We supply measuring machines to gearbox and pump makers who check housings next to their machining halls. They need a motorised bridge coordinate measuring machine for medium parts, and we have none of this size.

1. Measuring travel: 800 mm across, 1000 mm along, 700 mm upright.
2. Parts weigh up to 800 kg and are up to 1000 mm wide and 550 mm high. Customers clamp them with M8 kits, so clamping points should be no more than 220 mm apart.
3. Each axis moves at 400 mm/s between features.
4. Length error within 3 µm + L/250 to ISO 10360-2, in a room at 20 ± 2 °C.
5. It carries our usual bought indexing head: 14 mm shank, pivot 91 mm below its mounting face, probes up to 0.3 kg.
6. Floor space is 2.1 × 1.75 m and the ceiling 3.3 m. Mass without a part: 2600 kg at most.
7. Supplies: shop air at 6 bar, no more than 45 l/min, and our existing control cabinet, which gives each axis 48 V, 4 A continuous and 8 A peak.
8. If air or power fails, nothing may drop and no guide may be damaged. Emergency stops (category 1, IEC 60204-1) at the machine's front and in the operator's hand.
9. Dust and oil mist drift in from the hall. Keep them off the guides, and keep cables out of sight and reach.
10. Volume: 120 a year. Works cost: €45,000, without cabinet and software.
11. We are a sheet metal and machining shop. We lap small faces at the bench but no long guideways, and metre-high weldments must go out for facing, so keep those few.

The designer's answer:

**What has to move**

The first choice is whether the bridge or the table travels. A moving table must accelerate the part. Bringing 800 kg to 400 mm/s in 0.42 s takes 800 × 0.4 / 0.42 = 762 N before the table itself is counted. A table of only 1000 mm with 1000 mm of travel also sweeps 2.0 m, which leaves 100 mm of the floor length for stops, drive and covers.

So the table stands still and the bridge moves. I estimate the bridge at 260 kg, of which 63 kg also travel across and 17 kg also travel upright.

**Stone that arrives finished**

We can't lap long guideways, so the table, beam and quill are bought as lapped granite with bonded inserts. An aluminium beam would be easier to machine, but 1418 mm of it grows 33 µm per kelvin, against about 9 µm for granite.

The beam section is 140 × 160 mm. With 63 kg at the middle of a 1230 mm span and E = 70 GPa it sags 618 × 1230³ / (48 × 70,000 × 47.8 × 10⁶) = 7 µm. That sag repeats with position, so the error map can remove it.

The plate is 270 mm thick and weighs about 1820 kg. It rests on three isolators, so an uneven floor can't twist it. The lone left one carries an estimated 1560 kg at worst and is rated for 2500 kg. Two bolts stand 3 mm below the plate against tipping.

**One guide, and one free leg**

Air pads run on all three axes, 29 in all. Guiding both legs sideways would make beam and plate fight: 1 K between them over 1324 mm is almost 9 µm, more than a whole air film. Only the right leg is therefore guided, on a 180 × 90 mm granite rail. The left leg stands on a single 80 mm pad.

The drive pushes just above the guide while the mass lies well inboard, so the bridge tries to yaw. Two cast saddles 440 mm apart hold it. Their side pads are preloaded to 900 N, and I estimate a change of 770 N at peak drive force. A second drive at the left leg would take up the yaw, but the cost aim speaks against a fourth drive unit.

In each opposed set, one side has rigid ball studs and the other disc springs of 270, 600 or 900 N. Twelve pads are sprung.

**The corner over the drive leg**

The drive leg is a box of 3 mm steel sheet, 200 mm wide above its skirt. It is 282 mm long at the head and 584 mm at the knee. The beam is stepped down to a 60 mm tongue at its right end and so crosses most of the head, while the X drive sits above the tongue. This puts the bolt rows 115 mm apart on a 14 mm plate with two ribs.

Both legs go out once for facing after welding. Two dowels locate each joint; the second stands in a slot that forgives about 0.5 mm of spacing error.

**A carriage between two stones**

Between the quill's rear face and the beam's front face lie 58 mm: pad room, a 20 mm plate, pad room. One aluminium plate thus serves both guides, which keeps the quill close to the beam. Floor, roof and rear plate close the frame around the beam. Two yokes hold the quill at levels 246 mm apart.

A counterweight would add another 17 kg to the carriage. An air cylinder in the quill's bore carries the weight instead: 167 N over 726 mm² asks 2.3 bar, and the regulator is set to 2.4.

**One drive unit, used three times**

Ball screws of these lengths cost more than belts and need couplings to keep their wobble out of an 8 µm film. Linear motors cost more still. The €45,000 decides for toothed belts, with position read by 0.1 µm heads from scales on the stone.

Within 48 V and 4 A I take a 0.7 N m motor. Directly on a 20-tooth pulley it gives 44 N, and the bridge would need 2.4 s to reach speed. A 7:1 belt stage gives 0.7 × 7 × 0.94 / 0.0159 = 289 N, and 578 N at peak. The motor then turns at 1680 rpm at 400 mm/s.

- **Y:** 260 kg plus about 43 kg for the rotor's inertia reach full speed in 0.42 s.
- **X:** the same acceleration asks about 100 N.
- **Z:** 289 N exceeds the quill's weight even without balance.
- **Head:** 0.3 kg at the stylus tip, 107 mm out, asks 0.31 N m of its 0.45 N m.

Two belt runs at 450 N bend the 12 mm shaft with 900 N × 29 mm, or 154 MPa at the near bearing, and the keyway beside it adds a notch. With a notch factor of about 2 that is 308 MPa, too much for mild steel in rotating bending. The shaft is therefore tempered 42CrMo4, which bears about 500 MPa, in two 6001 bearings.

**When something fails**

A 2 l receiver behind a check valve loses 1 bar in about 3 s at 35 l/min. With 6 A on Y the bridge stops in 303 × 0.4² / (2 × 434) = 56 mm, so it stands before the film collapses. A pressure switch in the stop circuit starts this. A 2 N m spring brake on the Z motor holds 880 N at the belt, five times the quill's weight.

Limit switches trip 45 mm before the stops. Behind them Y has 45 J dampers, against about 39 J with the motor still pushing. X and Z have rubber buffers.

**Dust, cables and hoses**

Pleated bellows cover the Y guide, and the beam at its front, top and rear. A strip closes the drive leg's inner skirt, and felt wipers run ahead of the pads on open stone. Lines run through a chain beside the guide, up the drive leg, through a second chain behind the beam, and down a loop in the tower. One signal trunk joins three like boards, so each sensor plugs in nearby. The support leg's air tube and sensor lead lie in a duct that is tight only at its middle and so can't bend the beam.

**How 120 a year are made**

Moulds and press tools don't pay at this volume. Covers and brackets are laser-cut and folded, and carriage pieces are milled from plate. Pads are turned from 7075, ground and hard anodised, then lapped at the bench. Only the saddles are cast: they wrap the guide in one piece, parted on their mid-plane with 1.5° of draft.

**Putting it together**

The drive leg gets its saddles and pads on the bench and slides onto the guide from the front. Next come support leg, beam, carriage, quill and mast, then drives and belts, then covers. Later, the tower's rear half comes off backward to bare the Z drive. A skirt door reaches the Y belt's clamp and read head, the inner skirt's strip comes off for the side pads' lock nuts, and a hatch opens the leg's board and manifold.

**Against the brief**

Four things asked for below aren't in the model that follows: the balance line's throttle and vessel, a sensor for the part, covers for the open guides, and the covers over the stand's lines. All hold up its release.

- **Travel:** met, 810 × 1004 × 705 mm, with the dampers untouched on Y. With the stylus pointing down, the tip rises only 628 mm above the table; with the probe level, 737 mm.
- **Part size:** met. The opening is 1114 mm at its narrowest, and the raised tip clears a 550 mm part by 78 mm.
- **800 kg:** met by estimate, with 1560 of 2500 kg on the lone isolator and 15,300 × 950 / (4 × 47,000) = 77 of 235 MPa in the rail below it.
- **Clamping:** met, M8 at 200 × 180 mm.
- **400 mm/s:** met by calculation. A tripped switch allows 300 mm/s, since 100 mm/s would hold the axis back in about the last 40 mm at each end: an axis that brakes at 0.4 / 0.42 = 0.95 m/s² to stand at the travel's end does √(2 × 0.95 × 0.043) = 0.29 m/s where it trips. The stop into dampers and buffers must be tested.
- **Accuracy:** to be tested. The leg corner is the soft spot, at an estimated 4.5 N/µm and 24 Hz. The steel legs grow 11 µm per kelvin, and a drift of 0.3 K is already 3.3 µm. Each leg therefore carries a sensor, by which the controller corrects the height; the sensor's own 0.1 K leaves 1.1 µm. At 22 °C a metre of steel part has grown 23 µm and the scale on its stone 13 µm. The 10 µm between them exceed the 7 µm allowed, so the part needs a sensor too.
- **Head:** met, with a reamed 14 mm hole, the pivot 91 mm below its face, and 0.31 of 0.45 N m.
- **Size:** met, 1.88 × 1.56 m with the stop button, and 2.94 m tall.
- **Mass:** met by estimate, 2300 kg.
- **Air:** met by calculation while the quill stands or sinks, 29 × 1.2 = 35 l/min. Missed for moments: rising at 400 mm/s, the quill draws about 59 l/min more into its cylinder. A throttle must hold the balance line to 5 l/min, which makes 35 + 5 = 40 in all, with a vessel after the regulator, still to be sized, for the rise.
- **Cabinet:** met for the three axes, 4 A motors at 48 V. Brake, head, sensors and hand controller also need 24 V at 1.05 A and 12 V at 1.1 A from it. Can it give them?
- **Failure and stops:** the brake holds the quill by calculation, and both buttons are there, wired for category 1: the motors brake within 0.3 s and lose their power after 0.5 s. Stopping distances are to be tested. Braking with 8 A near the motor would load the belt with 578 × 260 / 303 = 496 N, and its 450 N run could go slack. Y therefore brakes with 6 A at most, also when a mains failure shorts its motor, through 4 Ω: of 578 × 6 / 8 = 434 N the belt carries 434 × 260 / 303 = 372 N and stays taut. The stop takes 56 mm, on the short about 112 mm, and at the ends the dampers take the rest.
- **Dust:** met on the covered guides. At the Y guide's inner side the drive leg's skirt alone would end 78 mm above the channel's floor, so a removable strip carries it down to 2 mm. Missed where guides stay open and must be wiped: the support leg's track, the quill below its cover and the beam's underside. Felt wipers run ahead of the pads there, but oil mist can still leave a film. These guides need covers, still to be drawn, unless you allow regular wiping. Do you? The felts' drag belongs in the accuracy test.
- **Cables:** met on the bridge, where even the lamp's lead passes from the quill's end plate straight into the lamp's foot. Missed below: lines cross the open stand, and the hand controller's lead hangs over the front edge. Folded covers must hide the stand's lines; their layout, out to both ends and the right edge of the plate, is still to be worked out. May the hand controller's lead stay free for the operator?
- **Volume and facing:** met, with two weldments per machine sent out.
- **Cost:** not costed. The common drive unit, belts, single guide and folded sheet serve it, but a priced parts list must show the €45,000 before release.

design.py (build123d, millimetres) builds the pieces and their assembly, and ends with product, the parts list, where each made piece names the folder of its shop programs. Part 1 of 6:

FILE: design.py
"""Moving-bridge coordinate measuring machine, 800 x 1000 x 700, on air bearings."""
import math
from collections import defaultdict, namedtuple
from contextlib import contextmanager
from functools import cache

from build123d import *


RIGHT, LEFT, BACK, FRONT, UP, DOWN = (1, 0, 0), (-1, 0, 0), (0, 1, 0), (0, -1, 0), (0, 0, 1), (0, 0, -1)
SIDES = (-1, 1)

# Where the axes stand and how far they go
TABLE_Z = 750
OPENING = 925
QUILL_X, QUILL_Y, QUILL_END = 620, 770, -382
Y_RANGE, X_RANGE, Z_RANGE = (-612, 442), (-285, 525), (-420, 285)  # from stop to stop; the controller keeps to 1000, 800 and 700
RANGES = {"Y": Y_RANGE, "X": X_RANGE, "Z": Z_RANGE}
PRESS = 0.02  # interference of dowels and bearings
LEG_SLOT_L, LEG_SLOT_W = 9, 8.04  # at the legs' heads and the saddles, the second dowel of each pair stands in a slot along the pair's line

# Granite plate. Guide frame: x from the guide's middle, y from the front face, z from the table
PLATE_L, TABLE_W = 1600, 1195
PLATE_H = 270
GUIDE_X = 1402
GUIDE_W, GUIDE_H = 180, 90
SLOT_H, SLOT_DEPTH = 95, 72  # under the guide's lip, for the hold-down pads and a key in their screws
INSERT_D, INSERT_L, INSERT_SUNK, INSERT_GROOVES = 16, 24, 0.5, (6, 14)
INSERTS = [(300 + 200 * i, 310 + 180 * j) for i in range(5) for j in range(6)]
HOUSING_L, HOUSING_HALF, HOUSING_TOP, GUSSET_END = 122, 160, 77, -50
HOUSING_TAB_X, HOUSING_TAB_Z = -178, (-120, -240)
HOUSING_FLOOR_X, HOUSING_FLOOR_Y, HOUSING_WAY_X, HOUSING_CLIP_Z = (-120, 0), 25, -130, -190
SIDE_COVER_TOP, SIDE_COVER_LIP, SIDE_COVER_SCREW_X, SIDE_COVER_SCREW_Y = -15, 22, 65, (80, 400, 720)
SIDE_COVER_WAY_Y, SIDE_COVER_WAY, HOUSING_WAY, AIR_WAY_D = 600, (60, 48), 30, 24
STOP_BUTTON_AT = (-80, -30)
Y_BELLOWS_HALF, Y_BELLOWS_TOP, Y_PLEATS, Y_PLEAT_DEPTH = 150, 72, 33, 23
CLOTH, BELLOWS_FLANGE = 2, 1.5
COVER_T = 2
EDGE_BREAK = 0.3  # on the cut edges of large panels that a hand meets

# Stand
STAND_X, STAND_SPAN, STAND_TUBE, STAND_WALL = 650, 950, 100, 5  # the lone left isolator carries 1210 kg under a central 800 kg part, 1560 kg at worst
STRETCHER, STRETCHER_WALL, STRETCHER_Z = 60, 4, 140
SEAT, PLATE_T, ISOLATOR_D, ISOLATOR_H, LEVELLER_H, TIP_GAP = 160, 12, 160, 50, 50, 3
STAND_TOP = TABLE_Z - PLATE_H - ISOLATOR_H - PLATE_T
STAND_LEG_L = STAND_TOP - STAND_TUBE - LEVELLER_H - PLATE_T
PANEL_W, PANEL_H, PANEL_Z, PANEL_SCREW_Z = 990, 230, 200, 80
AIR_UNIT_AT, AIR_UNIT_SCREWS = (-200, 55), [(-40, 34), (80, 34)]
AIR_WAY = (-40, AIR_UNIT_AT[1])
RECEIVER_D, RECEIVER_L, RECEIVER_AT, RECEIVER_FOOT, RECEIVER_PORT = 100, 280, (-235, -30), 4, 14
RECEIVER_SCREWS = [(i * 80, j * 59) for i in SIDES for j in SIDES]
Socket = namedtuple("Socket", "d pitch contacts key rating")  # no plug fits another's socket: shell, insert or key differ
SOCKETS = {"Y motor": Socket(20, 1.5, 5, 0, "60 V 10 A"), "X motor": Socket(20, 1.5, 5, 120, "60 V 10 A"), "Z motor": Socket(20, 1.5, 7, 240, "60 V 10 A"),
           "Head": Socket(16, 1, 14, 0, "30 V 2 A"), "Trunk": Socket(30, 1.5, 32, 0, "30 V 2 A"), "Stop": Socket(12, 1, 4, 0, "30 V 2 A"), "Controller": Socket(16, 1, 8, 180, "30 V 2 A")}
SOCKET_NUTS, SOCKET_NUT_H = {12: 15, 16: 19, 20: 24, 30: 36}, 5  # across the flats, and thick
SOCKET_X, SOCKET_Z, SOCKET_TAIL = {name: 60 + 45 * k for k, name in enumerate(SOCKETS)}, -50, 16
BASE_BOARD_AT = (180, 40)

# Drive leg. Foot frame: x from the guide's middle, y from the foot's middle, z from the table
FOOT_BEHIND = 115  # behind the quill
LEG_HALF, SKIRT_HALF, LEG_T = 100, 156, 3
LEG_FRONT, LEG_REAR = (-114, -290), (168, 294)  # at the top and at the knee
KNEE_Z, SKIRT_SHOULDER_Z, SOLE_Z, SKIRT_END_Z = 204, 146, 76, -12
SKIRT_HOLE = (-200, 3)
HATCH_W, HATCH_H, HATCH_Z, HATCH_LAP = 260, 280, 400, 20
HATCH_SCREWS = [(s * (HATCH_W + HATCH_LAP) / 2, k * (HATCH_H + HATCH_LAP) / 2) for s in SIDES for k in (-1, 0, 1)]
LEG_BOARD_AT, LEG_MANIFOLD_AT = (0, 60), (0, -60)  # on the hatch cover
DOOR_W, DOOR_H, DOOR_AT, DOOR_LAP = 160, 70, (45, 37), (25, 10)  # in the outer skirt, to the belt's jaw and the read head
DOOR_SCREWS = [(i * (DOOR_W + DOOR_LAP[0]) / 2, j * 25) for i in SIDES for j in SIDES]
STRIP_HALF, STRIP_Z = 262, (2 - GUIDE_H, 20)  # carries the inner skirt down to 2 above the channel's floor; it stays between the end housings
STRIP_SCREWS = [(x, 10) for x in (-150, 0, 150)]  # above the table, in reach of a key
LEG_SENSOR_AT, POST_SENSOR_Z = (30, 590), 400  # inside the drive leg, above its hatch, and inside the support leg
WIPER_T = 5
TOP_T, TOP_STOCK = 14, 15  # both legs' top plates and the saddles' seats, faced after welding
RIB_Y, RIB_T, RIB_H, RIB_SNIPE = (23, 109), 8, 150, 10  # under the beam's seat
SOLE_WINDOW_X, SOLE_WINDOW_Y, SOLE_WINDOW_R, SOLE_LEAD_WAY, SADDLE_SEAT_W = 138, 105, 10, 14, 54
SADDLE_Y, SADDLE_W, SADDLE_ARCH, SADDLE_BOSS, SADDLE_DRAFT = 220, 50, 44, 28, 1.5
SADDLE_HALF, SADDLE_CHEEK, SADDLE_TOE, SADDLE_TOP = 135, 148, 25, SOLE_Z + PLATE_T - TOP_T
SADDLE_SCREW_X, SADDLE_SCREW_Z, SADDLE_SCREW_SEAT, SADDLE_KEY_WAY, SADDLE_DOWEL_X = 88, 46, 17, 13, 122
CARRY_X, HOLD_X, BULKHEAD_Y = -21, 55, 252
Y_BELT_X, Y_IDLER_Y, HANGER_X, HANGER_Y, Y_CHAIN_X = 49, 23, 97, -50, 124
Y_SCALE_X, Y_HEAD_Y, Y_HEAD_WEB_X, Y_SWITCH_X, Y_SWITCH_Y, Y_SWITCH_WEB_X = 79, 75, 108, -80, 50, -60
DROP_T, DROP_FLANGE, DROP_SCREW = 3, 28, 18  # the brackets that hang from the sole

# Support leg
POST_X, POST_Y, POST_W, POST_D, POST_R, POST_WALL, POST_LIFT = 78, 136, 100, 180, 8, 4, 4
SHOE_SCREW_Y, SHOE_SCREW_Z = 59, 28
SHOE_Z, SHOE_TUBE_Y = 17, 72
HAND_HOLE_D, HAND_HOLE_Z, HAND_HOLE_SCREW = 50, 58, 36  # in the inner face, to level the beam

# Beam. Bridge frame: x from the plate's left face, y from the quill's axis, z from the beam's underside
QUILL_W, QUILL_D = 85, 70
AIR_GAP = 0.008
PAD_H = {40: 16, 60: 16, 80: 20, 100: 24}
PAD_BACKLASH, WALL = 3, 20  # room behind a pad, and the wall that takes its stud
PAD_ROOM = PAD_H[60] + PAD_BACKLASH
FRONT_PLATE_Y = QUILL_D / 2 + PAD_ROOM
BEAM_FRONT = FRONT_PLATE_Y + WALL + PAD_ROOM
BEAM_LEFT, BEAM_RIGHT, BEAM_D, BEAM_H = 54, 1380, 140, 160
BEAM_REAR = BEAM_FRONT + BEAM_D
REAR_PLATE_Y = BEAM_REAR + PAD_ROOM
TONGUE_END, TONGUE_FRONT, TONGUE_H, TONGUE_R = 1472, 134, 60, 8
POST_BOLTS, POST_DOWELS = [(x, y) for x in (74, 108) for y in (115, 205)], [(74, 160), (108, 160)]
LEG_BOLTS, TONGUE_BOLTS, LEG_DOWELS = [(1335, 115), (1335, 192)], [(1450, 156), (1450, 211)], [(1320, 160), (1456, 184)]
CAP_X, CAP_DEPTH, CAP_FRONT, CAP_REAR, CAP_TOP, CAP_BOTTOM = (22, 1506), 41, 2, 370, 231, (-10, 1)
CAP_SCREWS = [(y, z) for y in (71, 221) for z in (25, 110)]
CAP_BRACKET_Y, CAP_BRACKET_H, CAP_FOOT, CAP_FOOT_HOLE, CAP_FOOT_Y, CAP_EAR, BRACKET_T = (55, 338), 130, 28, 18, ((116, 216), (156, 216)), 12, 4
X_BELLOWS_Y, X_BELLOWS_Z, X_PLEATS, X_PLEAT_DEPTH = (6, 364), (2, 227), (26, 30), 24
BELLOWS_TAB_Y, BELLOWS_TAB_Z, BELLOWS_TAB_T = (-12, 12), (-4, 2), 4
RAIL_Y, RAIL_Z, RAIL_W, RAIL_H = (84, 286), 164, 10, 25  # they pass through the carriage and carry both bellows
LUG_PLEATS, LUG_W, LUG_FORK, LUG_T = 5, 20, 12, 1  # every fifth pleat's stiffener has forks that ride the rails
DUCT_X, DUCT_Y, DUCT_W, DUCT_T = (135, 1295), 76, 40, 9.5
DUCT_GROOVE_Y, DUCT_GROOVE, DUCT_SCREW_Y, DUCT_SHOULDER = 85, (4.2, 6.5), 106, (6, 10)
DUCT_FIXED_X, DUCT_FLOATING_X = 715, (175, 445, 985, 1255)  # tight in its middle only, so that it grows without bending the beam
TRAY_Y, TRAY_W, TRAY_H, TRAY_WALL, TRAY_INSET = 313, 50, 25, 3, 8
X_BELT_Y, X_IDLER_X, X_SCALE_Z, X_SWITCH_X, X_SWITCH_Z = 192, 138, 135, 110, 150
LEG_WAY, LEG_TUBE_WAY, POST_WAY = (1350, 256), (1345, 80), (78, 60)  # ways for cables and a tube through the legs' top plates

# Carriage covers. Carriage frame: the bridge frame moved to the quill's axis
TOWER_HALF, TOWER_FRONT, TOWER_REAR, CREASE_Z, TOWER_LEAN = 120, -90, 284, 340, 3.5
TOWER_TOP = 1265
TOWER_SCREW_Y, TOWER_SCREW_Z = 90, (749, 1060)
TOWER_LAP, TOWER_LAP_SCREW, TOWER_LAP_Z = 26, 18, (400, 800, 1200)  # where its halves are screwed together
SHOULDER_HALF, SHOULDER_FRONT, SHOULDER_REAR, SHOULDER_TOP, COVER_BOTTOM, REAR_COVER_Y = 160, -38, 220, 275, 1, 364
NOSE_HALF, NOSE_BOTTOM, NOSE_REAR, NOSE_GAP, SEAM = 107, -56, 280, 3, 0.5
NOSE_SCREWS = [(s * 80, y) for s in SIDES for y in (110, 225)]
SHOULDER_SCREWS = [(110, 198), (200, 198), (FRONT_PLATE_Y + WALL / 2, 40)]
REAR_COVER_SCREWS = [(s * x, z) for s in SIDES for x, z in ((140, 150), (60, 222))]

# Carriage frame
CARRIAGE_HALF, FLOOR_HALF = SHOULDER_HALF - COVER_T, 100
FLOOR_Z, FLOOR_T, ROOF_Z, ROOF_T = NOSE_BOTTOM + COVER_T, 35, 192, 40
ROOF_TOP = ROOF_Z + ROOF_T
X_PAD_X, X_PAD_TOP_Y, X_PAD_FRONT_Z, X_PAD_UNDER = 112, 133, (37, 123), (62, 153)
Z_LEVELS, Z_PAD_X, YOKE_T, YOKE_BELOW = (-33, 213), 21.5, 35, 21
YOKE_SCREW_X, YOKE_SCREW_Z = QUILL_W / 2 + PAD_ROOM + WALL / 2, (-12, 5)
FRAME_SCREWS = [(s * x, z) for s in SIDES for x, z in ((91, -45), (91, -28), (91, 213), (142, 213))]
FRAME_DOWELS = [(s * x, z) for s in SIDES for x, z in ((48, -36), (118, 213))]
DOWEL_DEPTH, DOWEL_SLOT_L, DOWEL_SLOT_W = 14, 7, 6.04  # the right dowel of each pair stands in a slot, which takes up the error in their distance
X_SHELF_SCREWS = [(-15, 142), (15, 142)]
MAST_X, MAST_Y, MAST_W, MAST_D, MAST_WALL, MAST_SUNK, TIE_NUT_SUNK = 70, 120, 40, 80, 5, 2, 10
HEAD_PLATE_Z, HEAD_PLATE_T = 1125, 20
Z_BELT_Y, Z_IDLER_Z, Z_SCALE_X, Z_HEAD_Z = 80, 258, 28, 150
Z_SWITCH_X, SWITCH_PLATE_T, SWITCH_PLATE_SCREW_X = -32, 3, (-79, -61)
IDLER_BLOCK_X, IDLER_BLOCK_SCREW_Y = 24, (100, 118)
MANIFOLD_X, MANIFOLD_Y = 100, 205
CARRIAGE_BOARD_Z, REGULATOR_Z, REGULATOR_SCREW = 440, 560, 10  # on the right post
REGULATOR_SPINDLE, HOLE_PLUG_D = 32, 30  # the balance is set through a plugged hole in the tower

# Quill. Quill frame: z from the underside of its end plate
END_PLATE_T = 20
END_CHANNEL, HEAD_WAY = 12, (-16, 5)
QUILL_L, QUILL_BORE, QUILL_LEAD_X, QUILL_LEAD_WAY = 1100, 46, 20, 12  # the leads lie in the bore, beside the cylinder
QUILL_SCREWS = [(i * 30, j * 23) for i in SIDES for j in SIDES]
CROWN_H, CROWN_REAR, CROWN_WING, CYLINDER_SEAT = 45, 58, -86, 33
CYLINDER_D, CYLINDER_L, ROD_D, BALL_JOINT_L, BALL_JOINT_PORT = 34, 790, 10, 45, -27
BALL_JOINT_HOLE, LARGE_WASHER = 15, (10.5, 30, 2.5)  # the joint finds the cylinder's axis with the quill at the top, and is then tightened
HEAD_W, HEAD_BALL, HEAD_PIVOT, HEAD_SHANK = 62, 50, 91, 14
HEAD_PLUG, HEAD_PLUG_D, HEAD_PLUG_L = (-34, 10), 8, 22
PROBE_MOUNT, PROBE_L, STYLUS_L = 31, 46, 30
LAMP_SIZE, LAMP_ARM, LAMP_Y, LAMP_Z, LAMP_SCREW_Y = (38, 28, 43), 14, -19, -16, (-26, -12)

# Air bearing stud, measured from the ball's centre, which lies in the pad's back
STUD_D, STUD_PITCH, STUD_L, BALL_D, STUD_NECK, STUD_EDGE, STUD_SOCKET = 12, 1, 33, 8, 2.5, 0.8, (6.1, 6)
PLUNGER_D, PLUNGER_L, STEM_D, STEM_L, SOCKET_ROOM = 10, 8.4, 5, 10, 30
SPRING_STACK = {1: 2.4, 2: 2.15, 3: 3.15}  # fitted height: four single discs 270 N (3 when free), two pairs 600 N (2.5 when free), two threes 900 N (3.5 when free)
SPRING_NAMES = {1: "Single", 2: "Paired", 3: "Tripled"}
PORT_Z, PORT_FLAT, FITTING_H = 8, 1, 16.7
GROOVE_DEPTH = 0.2  # a V of 90 degrees, which leads the air evenly round the face so that the pad floats level
GROOVE_R = {40: 11, 60: 16, 80: 22, 100: 28}
JEWEL_BORE, JEWEL_D, JEWEL_L, JEWEL_SUNK = 0.15, 2, 2, 0.2  # 1.2 l/min at 6 bar: an 80 mm pad carries 960 N on 8 microns and 1630 N on 5.5, a 100 mm pad 1480 and 2550 N

# Drive unit. Its frame: z along the shaft from the guide's face, x away from the wall that it is bolted to
Belt = namedtuple("Belt", "pitch width land back height tip")
AT5, AT3 = Belt(5, 16, 0.6, 0.9, 1.2, 2.5), Belt(3, 16, 0.2, 0.6, 1.1, 1.5)
PULLEY_TEETH, WHEEL_TEETH, PINION_TEETH, MOTOR_BELT_TEETH = 20, 112, 16, 140
PULLEY_R = PULLEY_TEETH * AT5.pitch / math.tau
BELT_Z, MOTOR_BELT_Z, PULLEY_FLANGE, PULLEY_HUB = 22, -72, 1.5, 10
SHAFT_OFF, SHAFT_D, SHAFT_FLAT, SHAFT_COLLAR = 58, 12, 0.5, 15
KEY_W, KEY_L, KEY_SUNK, KEY_HUB, KEY_Z = 4, 20, 2.5, 1.8, (-80, 13)  # DIN 6885 A
BEARING_D, BEARING_W, BEARING_LIP, LIP_D = 28, 8, 3, 24
END_PLAY = 0.3  # behind each pair of ball bearings: the motor plate and the idler's washer seat without loading the balls
BLOCK_H, BLOCK_HALF, BLOCK_NOSE, BLOCK_SEAT = 51, 30, 22, 28
BLOCK_SCREWS = [(s * 21, z) for s in SIDES for z in (-14, -38)]
MOTOR_PLATE_T, MOTOR_PLATE_SCREWS = 6, [(x, s * 9) for x in (-46, -26) for s in SIDES]
MOTOR_D, MOTOR_L, MOTOR_FLANGE, MOTOR_BOSS, MOTOR_SHAFT, MOTOR_SHAFT_L, MOTOR_SPACER, MOTOR_SOCKET = 76, 140, 10, 40, 8, 40, 38, (46, -130)
MOTOR_SCREWS = [(i * 32, j * 32) for i in SIDES for j in SIDES]
MOTOR_SLIDE, MOTOR_SLOT = (-5, 1.5), 6  # the motor slides in to take its belt, and out to tension it
SPRING_BRAKE_OD = 76  # coil body's diameter
SPRING_BRAKE_L = 32  # length from the mounting face
SPRING_BRAKE_PCD = 66  # circle of the three mounting screws
SPRING_BRAKE_HOLE = 4.3  # hole for a mounting screw
SPRING_BRAKE_SLEEVE = 7  # diameter of the spacer sleeves round the screws
SPRING_BRAKE_FLANGE = 0  # thickness of the steel flange on z = 0; 0 if the disc rubs on the machine's own face
SPRING_BRAKE_DISC = 5.5  # friction disc's thickness
SPRING_BRAKE_PLATE = 4  # armature plate's thickness
SPRING_BRAKE_GAP = 0.15  # air gap when braked
SPRING_BRAKE_BORE = 10  # hub's bore, H7
SPRING_BRAKE_KEY = 3  # keyway's width
SPRING_BRAKE_KH = 1.4  # keyway's depth in the hub
SPRING_BRAKE_HUB = 18  # hub's outer diameter
SPRING_BRAKE_HL = 14  # hub's length
SPRING_BRAKE_WIRE = 1.5  # lead's outer diameter
BRAKE_SCREWS = [(SPRING_BRAKE_PCD / 2 * math.cos(math.radians(a)), SPRING_BRAKE_PCD / 2 * math.sin(math.radians(a))) for a in (60, 180, 300)]
IDLER_BORE, IDLER_BEARING_D, IDLER_BEARING_W, IDLER_SPAN, ECCENTRIC = 15, 24, 5, 20, 2.5
IDLER_FOOT, IDLER_FOOT_D, IDLER_FLATS, IDLER_SHOULDER = 9, 30, 24, 1.2
IDLER_TOP = BELT_Z + IDLER_SPAN / 2 + END_PLAY
IDLER_TURN = {"Y": 30, "X": 0, "Z": 0}  # how far an eccentric stands short of mid-throw when its belt is just taut; the longest belt stretches most
IDLER_SCREW = {axis: Vector(0, -ECCENTRIC).rotate(Axis.Z, -turn) for axis, turn in IDLER_TURN.items()}
DRIVER_L, DRIVER_FLANGE, DRIVER_SCREW_X, DRIVER_SCREW_OUT = 60, 30, 13, 21
JAW_W, JAW_T, JAW_SCREWS = 38, 8, [(i * 20, j * 14) for i in SIDES for j in SIDES]
JAW_SQUEEZE = 0.3  # the jaw's lands press into the belt's back before its rails seat on the driver
JAW_WEB, JAW_GROOVES, JAW_GROOVE = AT5.back + AT5.land - JAW_SQUEEZE, 11, (AT5.width + 4.6, 3.8, AT5.height + JAW_SQUEEZE + 0.2)
CLAMP_OFF, Z_CLAMP_Z = 3, 738  # where the jaws' grooves meet the belts' teeth
SCALE_W, SCALE_T, SENSOR = 8, 1.2, (22, 20, 5)
READ_HEAD, READ_GAP, READ_SCREW, READ_SCREW_Z, READ_SLIDE = (36, 14, 14), 0.8, 12, 9, 1.5  # the head is set on a 0.8 feeler, in slots of 1.5 each way
READ_BLOCK = (60, 8, 16)
READ_BLOCK_SCREWS = [(s * 24, (READ_HEAD[1] + READ_BLOCK[1]) / 2) for s in SIDES]
STOP_T, STOP_W, STOP_FOOT, STOP_REACH, STOP_OUT, STOP_SCREW = 6, 46, 44, 44, 29, (10, 20)
BUFFER_D, BUFFER_L, BUFFER_STUD = 25, 20, 18  # on X and Z: the unbraked carriage, 8 J at full speed, squeezes one by 11
DAMPER_D, DAMPER_PITCH, DAMPER_L, DAMPER_NOSE, DAMPER_STROKE, DAMPER_ROD = 16, 1.5, 100, 28, 25, 5  # on Y: it stops the bridge from full speed with the motor still pushing
DAMPER_X, DAMPER_Z, DAMPER_NUT = -38, 34, (21, 6)
STOP_PLATE_T, STOP_PLATE_W, STOP_PLATE_Z = 12, 70, (-48, 47)
STOP_PLATE_SCREWS = [(24 * k, -16) for k in (-1, 0, 1)]
SWITCH_TIP, SWITCH_NOSE, SWITCH_END, SWITCH_STROKE = 1, 6, 46, 3  # from the face that carries the cam, which passes under the plunger
CAM_L, CAM_W, CAM_T, CAM_RAMP, CAM_LEAD = 90, 10, 3, 30, 49  # it trips the switch 45 ahead of the buffer; the bridge brakes in 56, the last 11 on its damper
CHAIN_H, CHAIN_R, CHAIN_PITCH, CHAIN_SPARE, CHAIN_W, CHAIN_SCREW = 20, 50, 25, 20, {"Y": 52, "X": 40}, 12
BOARD_SIZE, BOARD_T, BOARD_HOLE, BOARD_LIFT, CLINCH_L, CLINCH_HOLE, CLINCH_NUT_HOLE = (90, 70), 1.6, (41, 26), 8, 8, 4.2, 5.4
BOARD_SCREWS = [(i * BOARD_HOLE[0], j * BOARD_HOLE[1]) for i in SIDES for j in SIDES]
PLUGS = {"trunk in": (0, -26), "trunk out": (0, 26), "X scale": (-24, -9), "Y scale": (0, -9), "Z scale": (24, -9),
         "X limits": (-34, 7), "Y limits": (-20, 7), "Z limits": (-6, 7), "sensor": (7, 7), "lamp": (17, 7)}
KEY_PLUGS = {"line": (0, -31), "joystick": (9, 46), "knob": (-12, 46)}
CLIP_Y, CLIP_Z, LOOP_X, LOOP_Z = 112, 660, 104, 500
MANIFOLD_SIZE, MANIFOLD_SCREW = (76, 30, 21), 32
MANIFOLD_PORTS = [(9 * (k - 2.5), 7 * s) for s in SIDES for k in range(6)]

# Hand controller. Its lid's frame: y from the cable end
PENDANT_AT, PENDANT_TURN, PENDANT_SLOPE, PENDANT_H = (862, 20), -20, 8, 46
PENDANT_L, GRIP_W, GRIP_L, PENDANT_W, PENDANT_WAIST, PENDANT_WALL = 240, 82, 125, 118, 18, 3
PENDANT_RIM, PENDANT_KEEL_Z, PENDANT_KEEL = 22, -85, (30, 20, 22, 165)  # the keel's front end, its half widths and its rear end
JOYSTICK_AT, KNOB_AT = (0, 192), (-39, 166)
PENDANT_STOP, PENDANT_BOSS_D, PENDANT_BOSS_L, PENDANT_STOP_TAIL = (28, 246, -26), 30, 34, 34  # a stop button in the far end
KEYS = [(17 * i, 32 + 22 * j) for j in range(4) for i in (-1, 0, 1)]
LID_SCREWS = [(s * x, y) for s in SIDES for x, y in ((29, 13), (46, 226))]
KEY_BOARD_SIZE, KEY_BOARD_Y, KEY_SWITCH_H, PENDANT_CABLE_Z = (62, 108), 74, 5, -34
KEY_BOARD_SCREWS = [(i * 26.5, j * 49) for i in SIDES for j in SIDES]

# Reference ball and its clamp, from the table insert that holds them
CLAMP_INSERT, CLAMP_TURN = (500, 1030), 15
BALL_BLOCK, BALL_BLOCK_Y, BALL_POST_Y = (34, 92, 60), -54, -82
BALL_POST_D, BALL_POST_L, BALL_POST_CONE, BALL_NECK_D, REFERENCE_BALL, REFERENCE_Z = 30, 94, 36, 10, 19, 202
BALL_POST_STUD, BALL_POST_RELIEF = 14, 3.15
STEP_BLOCK, STEP_BLOCK_Y, STEPS = (25, 54, 90), 10, 9
STRAP, STRAP_Y, CLAMP_STUD_TOP = (25, 90, 16), 0, 114


# Features that many pieces share

PITCH = {2: 0.4, 3: 0.5, 4: 0.7, 5: 0.8, 6: 1, 8: 1.25, 10: 1.5, 12: 1.75, 16: 2}
CLEAR = {3: 3.4, 4: 4.5, 5: 5.5, 6: 6.6, 8: 9, 10: 11}
COUNTERBORE = {3: 6.5, 4: 8, 5: 10, 6: 11, 8: 15, 10: 18}
Bore = namedtuple("Bore", "kind d depth way at pitch blind")
BASE = (Align.CENTER, Align.CENTER, Align.MIN)


def frame(origin, z, x=None):
    """A place whose z axis points along z."""
    return Location(Plane(origin, x_dir=x, z_dir=z))


def block(xs, ys, zs, mode=Mode.ADD):
    """A box between two values on each axis."""
    add(Solid.make_box(*(abs(b - a) for a, b in (xs, ys, zs)), Plane((min(xs), min(ys), min(zs)))), mode=mode)


def rod(d, length, way=UP, at=((0, 0, 0),), mode=Mode.ADD):
    """Round bars that start at each point."""
    add([Solid.make_cylinder(d / 2, length, Plane(p, z_dir=way)) for p in at], mode=mode)


def drill(piece, d, depth, way, at, kind="drill", pitch=0, blind=False):
    """Holes from each mouth along way. They are listed on the piece, for its threads and its programs."""
    if not hasattr(piece, "bores"):
        piece.bores, piece.blank = [], piece.part
    piece.bores += [Bore(kind, d, depth, Vector(way), Vector(p), pitch, blind) for p in at]
    rod(d, depth, way, at, Mode.SUBTRACT)


def tap(piece, d, depth, way, at, pitch=None, blind=False):
    """Tapped holes; a blind one is drilled three pitches deeper."""
    pitch = pitch or PITCH[d]
    drill(piece, d, depth, way, at, "tap", pitch, blind)
    if blind:
        rod(round(d - pitch, 1), depth + 3 * pitch, way, at, Mode.SUBTRACT)


def counterbore(piece, screw, depth, sunk, way, at):
    """Clearance holes for cap screws whose heads are sunk."""
    drill(piece, COUNTERBORE[screw], sunk, way, at, "flat", blind=True)
    drill(piece, CLEAR[screw], depth, way, at)


def stud_seats(piece, pads, near, far):
    """Threads for the pads' studs in a wall from near to far off the guide, with room for a socket on each lock nut."""
    for pad in pads:
        seat = min(PAD_H[pad.d] + pad.nut, far)
        if far > seat:
            drill(piece, SOCKET_ROOM, far - seat, -Vector(pad.way), [Vector(pad.at) + Vector(pad.way) * far], "flat", blind=True)
        tap(piece, STUD_D, seat - near, -Vector(pad.way), [Vector(pad.at) + Vector(pad.way) * seat], STUD_PITCH)


def thread(d, pitch, start, end, male=True):
    return {"male": male, "d": d, "pitch": pitch, "from": list(start), "to": list(end)}


def done(piece, *threads):
    """The finished solid, with its list of holes and threads."""
    part = piece.part
    part.bores, part.blank, part.as_cut = getattr(piece, "bores", []), getattr(piece, "blank", part), getattr(piece, "as_cut", None)
    part.threads = [*threads, *(thread(b.d, b.pitch, b.at, b.at + b.way * b.depth, False) for b in part.bores if b.kind == "tap")]
    return part


def turned(*profile, mode=Mode.ADD):
    """A solid of revolution about z through (radius, z) points."""
    with BuildSketch(Plane.XZ) as half:
        Polygon(*profile, align=None)
    revolve(half.sketch, Axis.Z, mode=mode)


def hexagon(flats, low, high, mode=Mode.ADD):
    with BuildSketch(Plane.XY.offset(low)) as section:
        RegularPolygon(flats / 2, 6, major_radius=False)
    extrude(section.sketch, amount=high - low, mode=mode)


def plate(outline, t, radius=0, plane=Plane.XY):
    """A polygon with rounded corners, extruded from a plane."""
    with BuildSketch(plane) as shape:
        Polygon(*outline, align=None)
        if radius:
            fillet(shape.vertices(), radius)
    extrude(shape.sketch, amount=t, dir=plane.z_dir)


def window(xs, ys, radius, t, plane=Plane.XY, mode=Mode.SUBTRACT):
    """A rectangle with rounded corners, cut or added from a plane."""
    with BuildSketch(plane) as shape:
        with Locations((sum(xs) / 2, sum(ys) / 2)):
            RectangleRounded(abs(xs[1] - xs[0]), abs(ys[1] - ys[0]), radius)
    extrude(shape.sketch, amount=t, dir=plane.z_dir, mode=mode)


def mirrored(half):
    """An outline from its right half."""
    return [*half, *((-x, y) for x, y in reversed(half))]


def folded(panels, t, bends):
    """Sheet metal from the corner points of its outside faces. bends: pairs of panels, bent at a radius of t;
    other edges that two panels share are corner seams, left slightly open."""
    panels = [[Vector(p) for p in panel] for panel in panels]
    sides = [list(zip(panel, panel[1:] + panel[:1])) for panel in panels]
    normals = [sum((a.cross(b) for a, b in rim), Vector()).normalized() for rim in sides]

    def shared(i, j):
        for m, (a, b) in enumerate(sides[i]):
            for n, (c, d) in enumerate(sides[j]):
                along = (b - a).normalized()
                spots = sorted((p - a).dot(along) for p in (c, d))
                if max((p - a).cross(along).length for p in (c, d)) < 1e-3 and min(spots[1], (b - a).length) - max(spots[0], 0) > 1:
                    return m, n, along.dot(d - c) < 0

    def inward(i, m):
        return normals[i].cross(sides[i][m][1] - sides[i][m][0]).normalized()

    # The metal lies on the hollow side of the first bend
    into = {bends[0][0]: math.copysign(1, normals[bends[0][0]].dot(inward(bends[0][1], shared(*bends[0])[1])))}
    for i, j in bends:
        into[j] = into[i] if shared(i, j)[2] else -into[i]
    depth = [normals[i] * into[i] for i in range(len(panels))]
    back, hollow = defaultdict(float), {}
    for i, j in ((i, j) for i in range(len(panels)) for j in range(len(panels)) if i != j and shared(i, j)):
        m, n, _ = shared(i, j)
        half = math.tan(math.radians(depth[i].get_angle(depth[j])) / 2)
        hollow[i, j] = depth[i].dot(inward(j, n)) > 0
        back[i, m] = (t + t * hollow[i, j]) * half if (i, j) in bends or (j, i) in bends else t * half + 0.2
    trimmed = []
    for i, panel in enumerate(panels):
        corners = []
        for m, p in enumerate(panel):
            before = (m - 1) % len(panel)
            u, v, a, b = inward(i, before), inward(i, m), back[i, before], back[i, m]
            c = u.dot(v)
            corners.append(p + (u * (a - b * c) + v * (b - a * c)) / (1 - c * c))
        trimmed.append(corners)
    solids = [Solid.extrude(Face(Wire.make_polygon(corners)), way * t) for corners, way in zip(trimmed, depth)]
    for i, j in bends:
        m, n, _ = shared(i, j)
        start, along = trimmed[i][m], (sides[i][m][1] - sides[i][m][0]).normalized()
        spans = []
        for k, e in ((i, m), (j, n)):
            ends = []
            for corner, neighbour in ((e, e - 1), (e + 1, e + 1)):
                relief = t if back[k, neighbour % len(panels[k])] else 0
                ends.append(((trimmed[k][corner % len(panels[k])] - start).dot(along), relief))
            (low, low_relief), (high, high_relief) = sorted(ends)
            spans.append((low + low_relief, high - high_relief))
        a, b = start + along * max(s[0] for s in spans), start + along * min(s[1] for s in spans)
        centre = a + depth[i] * (2 * t if hollow[i, j] else -t)
        edge = Face(Wire.make_polygon([a, b, b + depth[i] * t, a + depth[i] * t]))
        solids.append(Solid.revolve(edge, depth[i].get_angle(depth[j]), Axis(centre, depth[i].cross(depth[j]))))
    return solids[0].fuse(*solids[1:], tol=1e-4).clean()


def break_rim(piece, t):
    """Chamfers the outline of a sheet on both sides; on a folded one, from bend to bend. The piece keeps its shape as cut, for the laser."""
    piece.as_cut = piece.part
    skins = [face for face in piece.faces().filter_by(GeomType.PLANE) if face.area > t * face.outer_wire().length]
    if len(skins) == 2:
        chamfer([edge for skin in skins for edge in skin.outer_wire().edges()], EDGE_BREAK)
        return
    bends = {edge for face in piece.faces().filter_by(GeomType.CYLINDER) for edge in face.edges()}
    wedges = []
    for skin in skins:
        for edge in (edge for edge in skin.outer_wire().edges() if edge not in bends and edge.length > 2 * t):
            start, along, down = edge @ 0, edge @ 1 - edge @ 0, -skin.normal_at() * EDGE_BREAK
            inward = down.cross(along.normalized())
            inward *= 1 if skin.is_inside(edge @ 0.5 + inward) else -1
            wedges.append(Solid.extrude(Face(Wire.make_polygon([start, start + inward, start + down])), along))
    add(wedges, mode=Mode.SUBTRACT)


def strip(section, span, t, point):
    """Sheet metal of one section: corner points of its outside, and point(corner, s) in space for s along the bends."""
    panels = [[point(a, span[0]), point(b, span[0]), point(b, span[1]), point(a, span[1])] for a, b in zip(section, section[1:])]
    return folded(panels, t, [(k, k + 1) for k in range(len(panels) - 1)])


def tube(w, h, wall, radius, length):
    with BuildSketch() as section:
        RectangleRounded(w, h, radius)
        RectangleRounded(w - 2 * wall, h - 2 * wall, max(radius - wall, 0.5), mode=Mode.SUBTRACT)
    extrude(section.sketch, amount=length)


# Air pads: diameter, middle of the face on the guide, way off the guide, way of the air port,
# how many disc springs are nested behind it (0: a rigid stud), and from its back to its lock nut
Pad = namedtuple("Pad", "d at way port sprung nut", defaults=(0, PAD_BACKLASH + WALL))


def saddle_pads(y=0, port=BACK):
    """At the drive's peak force a carrying pad takes 2500 N at most, and a side pad its 900 N preload and 770 N more or less."""
    return [Pad(100, (CARRY_X, y, 0), UP, port),
            Pad(80, (-GUIDE_W / 2, y, -GUIDE_H / 2), LEFT, port),
            Pad(80, (GUIDE_W / 2, y, -GUIDE_H / 2), RIGHT, port, 3),
            Pad(60, (HOLD_X, y, -GUIDE_H), DOWN, port, 2)]


INWARD = {-1: RIGHT, 1: LEFT}
Y_PADS = saddle_pads(-SADDLE_Y, BACK) + saddle_pads(SADDLE_Y, FRONT)
SHOE_PAD = Pad(80, (0, 0, 0), UP, BACK)
X_TOP_PADS = [Pad(80, (s * X_PAD_X, X_PAD_TOP_Y, BEAM_H), UP, INWARD[s], nut=ROOF_Z - BEAM_H - PAD_H[80] + STUD_D) for s in SIDES]
X_FRONT_PADS = [Pad(60, (s * X_PAD_X, BEAM_FRONT, z), FRONT, INWARD[s]) for s in SIDES for z in X_PAD_FRONT_Z]
X_REAR_PADS = [Pad(60, (s * X_PAD_X, BEAM_REAR, BEAM_H / 2), BACK, INWARD[s], 2) for s in SIDES]
X_UNDER_PADS = [Pad(60, (s * X_PAD_UNDER[0], X_PAD_UNDER[1], 0), DOWN, BACK, 2) for s in SIDES]
Z_REAR_PADS = [Pad(40, (0, QUILL_D / 2, z), BACK, UP, 1) for z in Z_LEVELS]


def yoke_pads(z=0):
    return [*(Pad(40, (s * Z_PAD_X, -QUILL_D / 2, z), FRONT, UP) for s in SIDES),
            Pad(40, (-QUILL_W / 2, 0, z), LEFT, UP), Pad(40, (QUILL_W / 2, 0, z), RIGHT, UP, 1)]


def motor_distance():
    """Between wheel and pinion, for the stock length of the motor belt."""
    step, c = (WHEEL_TEETH - PINION_TEETH) * AT3.pitch / math.tau, 100
    for _ in range(20):
        lean = math.asin(step / c)
        c = ((MOTOR_BELT_TEETH - (WHEEL_TEETH + PINION_TEETH) / 2) * AT3.pitch / 2 - step * lean) / math.cos(lean)
    return c


MOTOR_OFF = motor_distance()
BELT_BACK = PULLEY_R + AT5.back
BELT_SPAN = {"Y": PLATE_L + SHAFT_OFF - Y_IDLER_Y, "X": BEAM_RIGHT + SHAFT_OFF - X_IDLER_X, "Z": HEAD_PLATE_Z + HEAD_PLATE_T + SHAFT_OFF - Z_IDLER_Z}
FOOT_Y = QUILL_Y + FOOT_BEHIND
X_STOPS = [QUILL_X + reach + s * (CARRIAGE_HALF + BUFFER_L) for s, reach in zip(SIDES, X_RANGE)]
Z_STOPS = [QUILL_END + QUILL_L + reach + s * BUFFER_L + CROWN_H * (s > 0) for s, reach in zip(SIDES, Z_RANGE)]
CHAIN_FIXED = {"Y": FOOT_Y + sum(Y_RANGE) / 2, "X": QUILL_X + sum(X_RANGE) / 2}
CHAIN_TOP = 2 * CHAIN_R + CHAIN_H
TRAY_X = (CAP_X[0] + COVER_T + TRAY_INSET, CAP_X[1] - COVER_T - TRAY_INSET)
CAP_FOOT_X = (CAP_X[0] + COVER_T + CAP_FOOT_HOLE, CAP_X[1] - COVER_T - CAP_FOOT_HOLE)
DRIVER_OUT = BELT_BACK + DRIVER_SCREW_OUT


def cam_travel(axis, end):
    """How far an axis has gone when a switch stands on the middle of its cam."""
    return RANGES[axis][end > 0] + end * (CAM_L / 2 - CAM_LEAD - DAMPER_STROKE * (axis == "Y"))


Z_SWITCHES = [QUILL_END + QUILL_L + CROWN_H / 2 + cam_travel("Z", s) for s in SIDES]


# Stand

@cache
def make_stand_rail():
    with BuildPart() as rail:
        tube(STAND_TUBE, STAND_TUBE, STAND_WALL, 2 * STAND_WALL, STAND_SPAN + STAND_TUBE)
        drill(rail, 20, STAND_WALL, FRONT, [(0, STAND_TUBE / 2, STAND_TUBE / 2 + k * STAND_SPAN / 2) for k in range(3)])  # under the seats
    return done(rail)


@cache
def make_stand_cross_rail():
    with BuildPart() as rail:
        tube(STAND_TUBE, STAND_TUBE, STAND_WALL, 2 * STAND_WALL, STAND_SPAN - STAND_TUBE)
        drill(rail, 6, STAND_WALL, BACK, [(0, -STAND_TUBE / 2, STAND_TUBE)])  # vent for welding
    return done(rail)


@cache
def make_stand_stretcher():
    with BuildPart() as bar:
        tube(STRETCHER, STRETCHER, STRETCHER_WALL, 2 * STRETCHER_WALL, STAND_SPAN - STAND_TUBE)
        drill(bar, 6, STRETCHER_WALL, BACK, [(0, -STRETCHER / 2, STAND_TUBE)])  # vent for welding
    return done(bar)


@cache
def make_stand_leg():
    with BuildPart() as leg:
        tube(STAND_TUBE, STAND_TUBE, STAND_WALL, 2 * STAND_WALL, STAND_LEG_L)
        tap(leg, 5, STAND_WALL, FRONT, [(0, STAND_TUBE / 2, PANEL_Z - LEVELLER_H - PLATE_T + s * PANEL_SCREW_Z) for s in SIDES])
    return done(leg)


@cache
def make_stand_seat():
    with BuildPart() as seat:
        window((-SEAT / 2, SEAT / 2), (-SEAT / 2, SEAT / 2), 10, PLATE_T, mode=Mode.ADD)
        tap(seat, 16, PLATE_T, DOWN, [(0, 0, PLATE_T)])
    return done(seat)


@cache
def make_service_panel():
    with BuildPart() as panel:
        window((-PANEL_W / 2, PANEL_W / 2), (-PANEL_H / 2, PANEL_H / 2), 6, BRACKET_T, mode=Mode.ADD)
        drill(panel, CLEAR[5], BRACKET_T, UP, [(i * STAND_SPAN / 2, j * PANEL_SCREW_Z, 0) for i in SIDES for j in SIDES])
        for name, socket in SOCKETS.items():
            drill(panel, socket.d + 0.2, BRACKET_T, UP, [(SOCKET_X[name], SOCKET_Z, 0)])
        drill(panel, AIR_WAY_D, BRACKET_T, UP, [(*AIR_WAY, 0)])  # way for the air line and the pressure switch's lead
        tap(panel, 4, BRACKET_T, UP, [(AIR_UNIT_AT[0] + x, AIR_UNIT_AT[1] + y, 0) for x, y in AIR_UNIT_SCREWS])
        tap(panel, 5, BRACKET_T, UP, [(RECEIVER_AT[0] + x, RECEIVER_AT[1] + y, 0) for x, y in RECEIVER_SCREWS])
        drill(panel, CLINCH_HOLE, BRACKET_T, UP, [(BASE_BOARD_AT[0] + x, BASE_BOARD_AT[1] + y, 0) for x, y in BOARD_SCREWS])
        break_rim(panel, BRACKET_T)
    return done(panel)


# Granite: ground and lapped by a stone works, which bonds in an insert for each thread (4 wider than it) and a bush for each dowel

@cache
def make_granite_plate():
    left, right = GUIDE_X - GUIDE_W / 2, GUIDE_X + GUIDE_W / 2
    with BuildPart() as stone:
        block((0, right), (0, PLATE_L), (-PLATE_H, 0))
        chamfer(stone.edges(), 3)
        block((TABLE_W, left), (0, PLATE_L), (-GUIDE_H, 0), Mode.SUBTRACT)
        block((right - SLOT_DEPTH, right), (0, PLATE_L), (-GUIDE_H - SLOT_H, -GUIDE_H), Mode.SUBTRACT)
        drill(stone, INSERT_D + 0.2, INSERT_L + INSERT_SUNK, DOWN, [(x, y, 0) for x, y in INSERTS])
        tap(stone, 6, 20, DOWN, [(GUIDE_X + Y_BELT_X - IDLER_SCREW["Y"].Y, Y_IDLER_Y + IDLER_SCREW["Y"].X, 0)])
        tap(stone, 6, 20, FRONT, [(GUIDE_X + Y_BELT_X + x, PLATE_L, z) for x, z in BLOCK_SCREWS])
        for y, way in ((0, BACK), (PLATE_L, FRONT)):
            tap(stone, 6, 16, way, [(GUIDE_X + DAMPER_X + x, y, z) for x, z in STOP_PLATE_SCREWS])
            tap(stone, 6, 16, way, [(GUIDE_X + HOUSING_TAB_X, y, z) for z in HOUSING_TAB_Z])
            tap(stone, 6, 16, UP, [(GUIDE_X + x, abs(y - HOUSING_FLOOR_Y), -PLATE_H) for x in HOUSING_FLOOR_X])
        tap(stone, 6, 16, UP, [(GUIDE_X + SIDE_COVER_SCREW_X, start + y, -PLATE_H) for start in (0, PLATE_L / 2) for y in SIDE_COVER_SCREW_Y])
    return done(stone)


@cache
def make_granite_beam():
    with BuildPart() as stone:
        block((BEAM_LEFT, TONGUE_END), (BEAM_FRONT, BEAM_REAR), (0, BEAM_H))
        window((BEAM_RIGHT, TONGUE_END + 20), (TONGUE_H, BEAM_H + 20), TONGUE_R, BEAM_D, Plane.XZ.offset(-BEAM_REAR))  # room for the X drive
        window((BEAM_RIGHT, TONGUE_END + 20), (BEAM_FRONT - 20, TONGUE_FRONT), TONGUE_R, BEAM_H)  # and for its motor
        drill(stone, CLEAR[10], BEAM_H, UP, [(x, y, 0) for x, y in POST_BOLTS + LEG_BOLTS])
        drill(stone, CLEAR[10], TONGUE_H, UP, [(x, y, 0) for x, y in TONGUE_BOLTS])
        for first, second in (POST_DOWELS, LEG_DOWELS):  # a round bush and an oblong one over each leg
            drill(stone, 8, DOWEL_DEPTH, UP, [(*first, 0)], "ream", blind=True)
            with BuildSketch(Plane((*second, 0), x_dir=Vector(second) - Vector(first), z_dir=UP)) as slot:
                SlotOverall(LEG_SLOT_L, LEG_SLOT_W)
            extrude(slot.sketch, amount=DOWEL_DEPTH, mode=Mode.SUBTRACT)
        tap(stone, 6, 20, DOWN, [(X_IDLER_X, X_BELT_Y - ECCENTRIC, BEAM_H)])
        tap(stone, 6, 14, LEFT, [(BEAM_RIGHT, X_BELT_Y + y, BEAM_H + z) for y, z in BLOCK_SCREWS])
        tap(stone, 5, 14, UP, [(x, DUCT_SCREW_Y, 0) for x in (DUCT_FIXED_X, *DUCT_FLOATING_X)])
        tap(stone, 5, 14, FRONT, [(x + s * STOP_SCREW[1], BEAM_REAR, BEAM_H / 2 + k * STOP_SCREW[0]) for s, x in zip(SIDES, X_STOPS) for k in SIDES])
    return done(stone)


@cache
def make_granite_quill():
    with BuildPart() as stone:
        block((-QUILL_W / 2, QUILL_W / 2), (-QUILL_D / 2, QUILL_D / 2), (END_PLATE_T, QUILL_L))
        chamfer(stone.edges().filter_by(Axis.Z), 1)
        drill(stone, QUILL_BORE, QUILL_L, UP, [(0, 0, 0)])  # cored for the balance cylinder and two leads
        tap(stone, 5, 16, UP, [(x, y, END_PLATE_T) for x, y in QUILL_SCREWS])
        tap(stone, 5, 16, DOWN, [(x, y, QUILL_L) for x, y in QUILL_SCREWS])
    return done(stone)


@cache
def make_table_insert():
    r = INSERT_D / 2
    with BuildPart() as insert:  # two grooves key it into the epoxy
        grooves = [p for z in INSERT_GROOVES for p in ((r, z), (r - 1, z), (r - 1, z + 2), (r, z + 2))]
        turned((0, 0), (r, 0), *grooves, (r, INSERT_L - 0.5), (r - 0.5, INSERT_L), (0, INSERT_L))
        tap(insert, 8, INSERT_L, DOWN, [(0, 0, INSERT_L)])
    return done(insert)


# Covers of the Y guide

def guide_housing(s):
    """At the front (-1) or rear (1) end of the guide; y = 0 on the plate's end face."""
    w, y, low, tab = HOUSING_HALF, s * HOUSING_L, -PLATE_H - COVER_T, HOUSING_TAB_X - 12
    under, (tab_top, tab_low) = -s * (HOUSING_FLOOR_Y + 15), (HOUSING_TAB_Z[0] + 20, HOUSING_TAB_Z[1] - 20)
    end = [(-w, y, low), (w, y, low), (w, y, HOUSING_TOP), (-w, y, HOUSING_TOP)]
    gussets = [[(x, y, low), (x, y, HOUSING_TOP), (x, near, GUSSET_END), (x, near, low)] for x, near in ((-w, s * COVER_T), (w, s * SEAM))]
    floor = [(-w, y, low), (w, y, low), (w, s * SEAM, low), (25, s * SEAM, low), (25, under, low), (-w, under, low)]
    lug = [(-w, s * COVER_T, tab_low), (-w, s * COVER_T, tab_top), (tab, s * COVER_T, tab_top), (tab, s * COVER_T, tab_low)]
    with BuildPart() as housing:
        add(folded([end, *gussets, floor, lug], COVER_T, [(0, 1), (0, 2), (0, 3), (1, 4)]))
        drill(housing, CLEAR[6], 3 * COVER_T, (0, s, 0), [(HOUSING_TAB_X, -s * COVER_T, z) for z in HOUSING_TAB_Z])
        drill(housing, CLEAR[6], COVER_T, UP, [(x, -s * HOUSING_FLOOR_Y, low) for x in HOUSING_FLOOR_X])
        drill(housing, HOUSING_WAY, COVER_T, UP, [(HOUSING_WAY_X, y / 2, low)])  # cable way
        if s < 0:
            drill(housing, 22.3, COVER_T, BACK, [(STOP_BUTTON_AT[0], y, STOP_BUTTON_AT[1])])
        break_rim(housing, COVER_T)
    return done(housing)


@cache
def make_front_guide_housing():
    return guide_housing(-1)


@cache
def make_rear_guide_housing():
    return guide_housing(1)


@cache
def make_side_cover():
    low, length = -PLATE_H - COVER_T, PLATE_L / 2
    section = [(SIDE_COVER_SCREW_X - 15, low), (HOUSING_HALF, low), (HOUSING_HALF, SIDE_COVER_TOP), (HOUSING_HALF - SIDE_COVER_LIP, SIDE_COVER_TOP)]
    with BuildPart() as cover:  # its floor is the tray of the Y chain
        add(strip(section, (SEAM, length - SEAM), COVER_T, lambda p, y: (p[0], y, p[1])))
        window([Y_CHAIN_X + s * SIDE_COVER_WAY[1] / 2 for s in SIDES], [SIDE_COVER_WAY_Y + s * SIDE_COVER_WAY[0] / 2 for s in SIDES], 5, COVER_T, Plane.XY.offset(low))  # cable way
        drill(cover, CLEAR[6], COVER_T, UP, [(SIDE_COVER_SCREW_X, y, low) for y in SIDE_COVER_SCREW_Y])
        drill(cover, CLEAR[4], COVER_T, UP, [(Y_CHAIN_X + s * CHAIN_SCREW, CHAIN_SCREW, low) for s in SIDES])
        break_rim(cover, COVER_T)
    return done(cover)


# Drive leg

def leg_y(edge, z):
    """Where the leg's front or rear lies at a height."""
    return edge[0] + (edge[1] - edge[0]) * (OPENING - z) / (OPENING - KNEE_Z)


def leg_inside(edge, z):
    lean = math.atan2(edge[1] - edge[0], OPENING - KNEE_Z)
    return leg_y(edge, z) - math.copysign(LEG_T / math.cos(lean), lean)

LEG_SECTION = [(LEG_HALF, OPENING), (LEG_HALF, KNEE_Z), (SKIRT_HALF, SKIRT_SHOULDER_Z), (SKIRT_HALF, SOLE_Z)]


def leg_side(s):
    front, rear = ([(s * x, leg_inside(edge, z), z) for x, z in LEG_SECTION] for edge in (LEG_FRONT, LEG_REAR))
    panels = [[front[k], front[k + 1], rear[k + 1], rear[k]] for k in range(3)]
    panels[2][2:2] = [(*front[3][:2], SKIRT_END_Z), (*rear[3][:2], SKIRT_END_Z)]
    with BuildPart() as side:
        add(folded(panels, LEG_T, [(1, 2), (1, 0)]))
        if s < 0:
            drill(side, 10, LEG_T, RIGHT, [(-SKIRT_HALF, *SKIRT_HOLE)])
            drill(side, CLINCH_NUT_HOLE, LEG_T, RIGHT, [(-SKIRT_HALF, y, z) for y, z in STRIP_SCREWS])
        else:  # service hatch and skirt door
            window((-HATCH_W / 2, HATCH_W / 2), (HATCH_Z - HATCH_H / 2, HATCH_Z + HATCH_H / 2), 15, LEG_T, Plane.YZ.offset(LEG_HALF - LEG_T))
            window([DOOR_AT[0] + k * DOOR_W / 2 for k in SIDES], [DOOR_AT[1] + k * DOOR_H / 2 for k in SIDES], 4, LEG_T, Plane.YZ.offset(SKIRT_HALF - LEG_T))
            drill(side, CLINCH_NUT_HOLE, LEG_T, LEFT, [(LEG_HALF, y, HATCH_Z + z) for y, z in HATCH_SCREWS])
            drill(side, CLINCH_NUT_HOLE, LEG_T, LEFT, [(SKIRT_HALF, DOOR_AT[0] + y, DOOR_AT[1] + z) for y, z in DOOR_SCREWS])
        break_rim(side, LEG_T)
    return done(side)


@cache
def make_leg_inner_side():
    return leg_side(-1)


@cache
def make_leg_outer_side():
    return leg_side(1)


def leg_face(edge):
    """Flat, with y down the slope from the top edge and z into the leg."""
    stretch = math.hypot(edge[1] - edge[0], OPENING - KNEE_Z) / (OPENING - KNEE_Z)
    with BuildPart() as face:
        plate(mirrored([(x, (OPENING - z) * stretch) for x, z in LEG_SECTION]), LEG_T)
        break_rim(face, LEG_T)
    return done(face)


@cache
def make_leg_front():
    return leg_face(LEG_FRONT)


@cache
def make_leg_rear():
    return leg_face(LEG_REAR)


@cache
def make_leg_top_plate():
    def here(x, y):
        return x - GUIDE_X, y - FOOT_BEHIND, TOP_T
    with BuildPart() as top:
        block((LEG_T - LEG_HALF, LEG_HALF - LEG_T), [leg_inside(edge, OPENING) for edge in (LEG_FRONT, LEG_REAR)], (0, TOP_T))
        x, y, _ = here(*LEG_WAY)
        window((x - 30, x + 30), (y - 14, y + 11), 6, TOP_T)
        drill(top, MOTOR_D + 18, TOP_T, DOWN, [here(BEAM_RIGHT + SHAFT_OFF, X_BELT_Y - round(MOTOR_OFF))])
        drill(top, 10, TOP_T, DOWN, [here(*LEG_TUBE_WAY)])
        drill(top, 8 - PRESS, TOP_T, DOWN, [here(x, y) for x, y in LEG_DOWELS], "ream")
        tap(top, 10, TOP_T, DOWN, [here(x, y) for x, y in LEG_BOLTS + TONGUE_BOLTS])
        tap(top, 5, TOP_T, DOWN, [here(CAP_FOOT_X[1], y) for y in CAP_FOOT_Y[1]])
    return done(top)


@cache
def make_leg_rib():
    w = LEG_HALF - LEG_T
    with BuildPart() as rib:  # takes the beam's moment from the top plate into both sides; its corners clear their seams
        plate(mirrored([(w, -RIB_H), (w, -RIB_SNIPE), (w - RIB_SNIPE, 0)]), RIB_T)
    return done(rib)


SOLE_SCREWS = {"driver": [(Y_BELT_X - DRIVER_OUT, CLAMP_OFF + s * DRIVER_SCREW_X) for s in SIDES], "hanger": [(HANGER_X - DROP_SCREW, HANGER_Y + s * 15) for s in SIDES],
               "head": [(Y_HEAD_WEB_X + DROP_SCREW, Y_HEAD_Y + s * 18) for s in SIDES], "switches": [(Y_SWITCH_WEB_X + DROP_SCREW, s * Y_SWITCH_Y) for s in SIDES]}


@cache
def make_leg_sole():
    with BuildPart() as sole:
        block((LEG_T - SKIRT_HALF, SKIRT_HALF - LEG_T), [int(leg_inside(edge, SOLE_Z + PLATE_T)) for edge in (LEG_FRONT, LEG_REAR)], (0, PLATE_T))
        for s in SIDES:  # a saddle's seat fills the far end of each window; tubes and cables pass through the rest
            window((-SOLE_WINDOW_X, SOLE_WINDOW_X), (s * SOLE_WINDOW_Y, s * (SADDLE_Y + SADDLE_SEAT_W / 2)), SOLE_WINDOW_R, PLATE_T)
        drill(sole, SOLE_LEAD_WAY, PLATE_T, UP, [(Y_SWITCH_X, s * Y_SWITCH_Y, 0) for s in SIDES])
        tap(sole, 5, PLATE_T, UP, [(x, y, 0) for screws in SOLE_SCREWS.values() for x, y in screws])
    return done(sole)


@cache
def make_saddle_seat():
    with BuildPart() as seat:  # welded into the sole, and proud of its underside
        window((-SOLE_WINDOW_X, SOLE_WINDOW_X), (-SADDLE_SEAT_W / 2, SADDLE_SEAT_W / 2), SOLE_WINDOW_R, TOP_T, mode=Mode.ADD)
        drill(seat, SOCKET_ROOM, TOP_T, UP, [(CARRY_X, 0, 0)])
        tap(seat, 10, TOP_T, UP, [(s * SADDLE_SCREW_X, 0, 0) for s in SIDES])
        drill(seat, 8, TOP_T, UP, [(-SADDLE_DOWEL_X, 0, 0)], "ream")
        with BuildSketch(), Locations((SADDLE_DOWEL_X, 0)):
            SlotOverall(LEG_SLOT_L, LEG_SLOT_W)
        extrude(amount=TOP_T, mode=Mode.SUBTRACT)
    return done(seat)


@cache
def make_bellows_bulkhead():
    inner = Y_BELLOWS_HALF - Y_PLEAT_DEPTH
    with BuildPart() as bulkhead:
        plate(mirrored([(SKIRT_HALF - LEG_T, SOLE_Z), (SKIRT_HALF - LEG_T, SKIRT_END_Z), (inner, SKIRT_END_Z), (inner, Y_BELLOWS_TOP - Y_PLEAT_DEPTH)]), LEG_T, 2)
    return done(bulkhead)


@cache
def make_skirt_door():
    w, h = DOOR_W / 2 + DOOR_LAP[0], DOOR_H / 2 + DOOR_LAP[1]
    with BuildPart() as door:
        window((-w, w), (-h, h), 8, COVER_T, mode=Mode.ADD)
        drill(door, CLEAR[4], COVER_T, UP, [(x, y, 0) for x, y in DOOR_SCREWS])
    return done(door)


@cache
def make_skirt_strip():
    with BuildPart() as guard:
        window((-STRIP_HALF, STRIP_HALF), STRIP_Z, 8, COVER_T, mode=Mode.ADD)
        drill(guard, CLEAR[4], COVER_T, UP, [(x, y, 0) for x, y in STRIP_SCREWS])
        break_rim(guard, COVER_T)
    return done(guard)


@cache
def make_hatch_cover():
    w, h = HATCH_W / 2 + HATCH_LAP, HATCH_H / 2 + HATCH_LAP
    with BuildPart() as cover:
        window((-w, w), (-h, h), 8, BRACKET_T, mode=Mode.ADD)
        drill(cover, CLEAR[4], BRACKET_T, UP, [(x, y, 0) for x, y in HATCH_SCREWS])
        drill(cover, CLINCH_HOLE, BRACKET_T, UP, [(LEG_BOARD_AT[0] + x, LEG_BOARD_AT[1] + y, 0) for x, y in BOARD_SCREWS])
        tap(cover, 4, BRACKET_T, UP, [(LEG_MANIFOLD_AT[0] + s * MANIFOLD_SCREW, LEG_MANIFOLD_AT[1], 0) for s in SIDES])
        break_rim(cover, BRACKET_T)
    return done(cover)
